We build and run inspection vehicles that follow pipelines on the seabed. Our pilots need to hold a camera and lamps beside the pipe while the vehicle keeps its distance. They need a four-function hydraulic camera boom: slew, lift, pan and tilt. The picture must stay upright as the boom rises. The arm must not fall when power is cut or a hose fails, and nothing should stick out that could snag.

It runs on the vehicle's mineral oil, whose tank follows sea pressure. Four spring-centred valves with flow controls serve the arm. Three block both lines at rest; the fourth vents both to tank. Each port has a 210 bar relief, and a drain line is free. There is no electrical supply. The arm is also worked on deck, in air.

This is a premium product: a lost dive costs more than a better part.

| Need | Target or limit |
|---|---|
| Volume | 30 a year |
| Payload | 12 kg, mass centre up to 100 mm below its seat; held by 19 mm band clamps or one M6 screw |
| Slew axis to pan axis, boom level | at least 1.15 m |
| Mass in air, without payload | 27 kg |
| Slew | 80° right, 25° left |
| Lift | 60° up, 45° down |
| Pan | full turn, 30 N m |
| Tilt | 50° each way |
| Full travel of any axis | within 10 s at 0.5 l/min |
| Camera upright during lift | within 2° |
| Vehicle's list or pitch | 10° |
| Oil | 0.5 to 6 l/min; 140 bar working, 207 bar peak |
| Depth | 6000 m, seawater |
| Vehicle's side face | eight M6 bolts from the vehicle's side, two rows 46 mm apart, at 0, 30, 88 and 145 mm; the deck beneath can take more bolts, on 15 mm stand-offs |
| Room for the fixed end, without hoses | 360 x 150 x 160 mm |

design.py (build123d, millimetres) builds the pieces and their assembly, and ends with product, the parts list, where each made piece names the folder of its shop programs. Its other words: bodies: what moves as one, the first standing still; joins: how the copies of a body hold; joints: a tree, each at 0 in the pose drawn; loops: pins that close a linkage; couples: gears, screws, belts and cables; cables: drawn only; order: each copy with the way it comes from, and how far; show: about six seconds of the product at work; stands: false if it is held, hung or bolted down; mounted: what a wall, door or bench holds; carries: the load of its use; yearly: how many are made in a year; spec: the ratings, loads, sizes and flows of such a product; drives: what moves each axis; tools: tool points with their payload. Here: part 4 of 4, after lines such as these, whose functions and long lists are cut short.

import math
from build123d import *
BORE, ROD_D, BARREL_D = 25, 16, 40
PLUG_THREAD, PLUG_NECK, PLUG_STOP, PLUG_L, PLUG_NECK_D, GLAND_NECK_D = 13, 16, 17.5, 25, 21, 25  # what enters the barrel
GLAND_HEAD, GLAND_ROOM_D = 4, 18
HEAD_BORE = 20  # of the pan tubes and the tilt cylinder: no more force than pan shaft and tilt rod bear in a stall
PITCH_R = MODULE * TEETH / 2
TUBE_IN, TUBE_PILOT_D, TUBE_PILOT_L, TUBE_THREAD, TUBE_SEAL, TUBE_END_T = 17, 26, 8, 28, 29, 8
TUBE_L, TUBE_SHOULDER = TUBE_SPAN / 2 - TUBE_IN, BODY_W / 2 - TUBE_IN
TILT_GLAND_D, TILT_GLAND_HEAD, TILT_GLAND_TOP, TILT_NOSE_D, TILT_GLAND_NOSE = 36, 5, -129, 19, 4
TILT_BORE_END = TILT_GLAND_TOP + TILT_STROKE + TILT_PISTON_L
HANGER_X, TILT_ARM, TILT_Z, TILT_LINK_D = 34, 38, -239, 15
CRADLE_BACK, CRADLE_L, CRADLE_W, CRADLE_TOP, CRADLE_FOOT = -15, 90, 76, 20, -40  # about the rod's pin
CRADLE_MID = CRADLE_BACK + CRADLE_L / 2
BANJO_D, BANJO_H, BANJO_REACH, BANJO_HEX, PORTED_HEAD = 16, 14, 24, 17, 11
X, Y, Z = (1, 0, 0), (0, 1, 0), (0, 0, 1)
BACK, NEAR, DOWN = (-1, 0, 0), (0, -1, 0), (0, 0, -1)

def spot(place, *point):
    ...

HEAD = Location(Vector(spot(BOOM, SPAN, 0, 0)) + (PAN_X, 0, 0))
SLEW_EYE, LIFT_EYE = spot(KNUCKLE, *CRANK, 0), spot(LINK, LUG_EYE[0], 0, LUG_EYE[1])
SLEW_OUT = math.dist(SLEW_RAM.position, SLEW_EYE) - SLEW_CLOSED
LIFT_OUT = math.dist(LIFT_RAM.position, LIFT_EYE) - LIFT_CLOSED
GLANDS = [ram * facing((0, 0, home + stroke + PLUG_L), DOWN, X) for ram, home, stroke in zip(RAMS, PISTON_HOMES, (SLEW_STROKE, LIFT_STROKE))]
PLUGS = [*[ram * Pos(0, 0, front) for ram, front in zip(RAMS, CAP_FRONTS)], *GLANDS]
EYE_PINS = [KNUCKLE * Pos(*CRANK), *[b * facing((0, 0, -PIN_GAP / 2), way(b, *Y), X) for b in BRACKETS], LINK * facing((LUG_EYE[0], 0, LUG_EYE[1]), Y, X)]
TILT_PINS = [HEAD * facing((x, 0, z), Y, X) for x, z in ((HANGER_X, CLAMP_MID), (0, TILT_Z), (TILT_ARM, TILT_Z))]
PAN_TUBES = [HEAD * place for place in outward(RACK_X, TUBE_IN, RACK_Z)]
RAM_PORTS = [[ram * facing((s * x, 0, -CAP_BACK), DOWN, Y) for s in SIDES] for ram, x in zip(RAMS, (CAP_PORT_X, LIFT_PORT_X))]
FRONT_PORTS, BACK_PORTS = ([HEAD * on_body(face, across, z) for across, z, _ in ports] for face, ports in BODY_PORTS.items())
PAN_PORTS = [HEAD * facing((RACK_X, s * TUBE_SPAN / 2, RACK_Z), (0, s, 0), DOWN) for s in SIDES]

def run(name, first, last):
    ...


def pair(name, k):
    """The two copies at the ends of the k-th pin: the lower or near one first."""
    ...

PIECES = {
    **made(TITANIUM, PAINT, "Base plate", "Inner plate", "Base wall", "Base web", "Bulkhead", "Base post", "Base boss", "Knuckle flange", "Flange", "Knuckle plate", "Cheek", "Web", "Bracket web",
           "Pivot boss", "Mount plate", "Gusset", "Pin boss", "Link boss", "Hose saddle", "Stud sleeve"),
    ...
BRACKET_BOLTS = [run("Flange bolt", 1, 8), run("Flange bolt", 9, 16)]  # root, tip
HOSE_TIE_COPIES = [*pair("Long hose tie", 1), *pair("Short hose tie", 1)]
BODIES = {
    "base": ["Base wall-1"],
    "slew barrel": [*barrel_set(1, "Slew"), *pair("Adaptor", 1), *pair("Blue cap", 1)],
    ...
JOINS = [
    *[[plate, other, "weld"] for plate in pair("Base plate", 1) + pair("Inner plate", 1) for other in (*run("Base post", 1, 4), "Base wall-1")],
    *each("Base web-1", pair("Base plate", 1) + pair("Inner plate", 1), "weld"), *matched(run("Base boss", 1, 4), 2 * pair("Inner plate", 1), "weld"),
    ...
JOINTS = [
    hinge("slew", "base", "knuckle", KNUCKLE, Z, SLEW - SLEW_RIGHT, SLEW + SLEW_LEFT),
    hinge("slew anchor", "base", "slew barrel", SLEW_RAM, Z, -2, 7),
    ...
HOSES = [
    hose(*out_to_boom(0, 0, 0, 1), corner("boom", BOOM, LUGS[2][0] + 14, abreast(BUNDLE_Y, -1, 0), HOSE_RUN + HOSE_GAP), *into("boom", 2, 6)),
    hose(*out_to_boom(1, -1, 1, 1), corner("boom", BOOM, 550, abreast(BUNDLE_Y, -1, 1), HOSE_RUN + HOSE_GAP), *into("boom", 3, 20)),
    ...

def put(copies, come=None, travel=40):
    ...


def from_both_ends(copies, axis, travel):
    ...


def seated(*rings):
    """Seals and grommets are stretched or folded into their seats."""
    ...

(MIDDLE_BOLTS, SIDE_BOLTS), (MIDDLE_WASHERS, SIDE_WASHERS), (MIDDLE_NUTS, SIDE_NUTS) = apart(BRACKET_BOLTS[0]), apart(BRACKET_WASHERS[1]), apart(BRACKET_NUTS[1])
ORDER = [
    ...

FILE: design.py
    # The tip's middle nuts are held in a spanner between flange and web while their bolts are turned in.
    put("@mount", X), *from_both_ends(MIDDLE_WASHERS, DOWN, 30), *from_both_ends(MIDDLE_NUTS, DOWN, 30), put(BRACKET_BOLTS[1], X), put(SIDE_WASHERS, BACK, 14), put(SIDE_NUTS, BACK, 14),
    put("@head", X, 100), put(run("Mount screw", 1, 4), Z, 20),
    seated(*pair("Grommet", 1)), {"put": HOSE_TIE_COPIES, "in_place": "tied"},
]


# ---------------------------------------------------------------- oil ways
def flow(bar, start, end):
    return {"of": "oil", "bar": bar, "in": start, "out": end, "bore": 2}

def ram_flows(k, bar, out):
    """From the ports of an end cap to both sides of its piston."""
    rod_side, cap_side = (spot(p, 0, 0, 2) for p in RAM_PORTS[k])
    return [flow(bar, cap_side, spot(PLUGS[k], 0, 0, PLUG_L + out / 2)), flow(bar, rod_side, spot(GLANDS[k], (ROD_D + GLAND_ROOM_D) / 4, 0, PLUG_STOP))]


FLOWS = [
    *ram_flows(0, 207, SLEW_OUT), *ram_flows(1, 207, LIFT_OUT),
    *[flow(207, spot(p, BANJO_REACH - 2, 0, BANJO_H / 2), spot(tube, 0, 0, TUBE_L - 2 * TUBE_END_T)) for p, tube in zip(PAN_PORTS, PAN_TUBES)],
    flow(207, spot(BACK_PORTS[0], 0, 0, 2), spot(HEAD, 0, 0, TILT_BORE_END - 10)),
    flow(207, spot(BACK_PORTS[1], 0, 0, 2), spot(HEAD, (ROD_D + HEAD_BORE) / 4, 0, TILT_GLAND_TOP + 10)),
]

product = {
    "name": "Hydraulic camera boom for an ROV",
    "yearly": 30,
    "pieces": PIECES,
    "bodies": BODIES,
    "joins": JOINS,
    "joints": JOINTS,
    "loops": [
        {"between": ["slew rod", "knuckle"], "at": SLEW_EYE, "axis": Z},
        {"between": ["link", "head"], "at": tuple(EYE_PINS[2].position), "axis": Y},
        {"between": ["lift rod", "link"], "at": LIFT_EYE, "axis": Y},
        {"between": ["tilt link", "cradle"], "at": tuple(TILT_PINS[2].position), "axis": Y},
    ],
    "couples": [{"follows": "pan", "drive": "pan stroke", "ratio": -1 / math.radians(PITCH_R), "between": ["Pinion-1", "Rack-1"]}],
    # Each axis is driven through its piston. Rated at 140 bar and peak at 207 bar, less a tenth for friction: the lift pushing, which is how it carries; slew and tilt pulling.
    # At the axes that is: slew 100 to 215 N m, lift 135 to 520 N m, tilt 18 to 54 N m nose down and 49 to 150 nose up; pan 50 N m at the pinion, and 38 N m or more beyond the swivel's seals.
    "drives": [
        {"joint": "slew stroke", "by": ["Slew liner-1", "Piston-1"], "rated": 3700, "peak": 5500, "speed": 20},
        {"joint": "lift stroke", "by": ["Lift liner-1", "Piston-2"], "rated": 6200, "peak": 9100, "speed": 20},
        {"joint": "pan stroke", "by": ["Pan tube-1", "Rack-1"], "rated": 3950, "peak": 5850, "speed": 13},
        {"joint": "tilt stroke", "by": ["Pan shaft-1", "Tilt piston-1"], "rated": 1400, "peak": 2100, "speed": 20},
    ],
    "tools": [{"on": "Cradle-1", "at": spot(HEAD, CRADLE_MID, 0, TILT_Z + CRADLE_FOOT), "payload_kg": 12}],
    "carries": [{"on": ["Cradle-1"], "newtons": 120}],
    "cables": HOSES,
    "order": ORDER,
    "show": [
        {"move": {"slew stroke": 54, "lift stroke": -26}, "seconds": 1.5},
        {"move": {"lift stroke": -60, "pan stroke": -20, "tilt stroke": -30}, "seconds": 1.2},
        {"move": {"slew stroke": 20, "pan stroke": 27, "tilt stroke": 19}, "seconds": 1.8},
        {"move": {"slew stroke": 0, "lift stroke": 0, "pan stroke": 0, "tilt stroke": 0}, "seconds": 1.5},
    ],
    "stands": False,
    "mounted": ["Base wall-1", *run("Base post", 1, 4)],  # eight M6 into the wall's nuts, and four M8 into the posts, on the vehicle's 15 mm stand-offs
    "spec": {"grams": 27000, "flows": FLOWS},
}
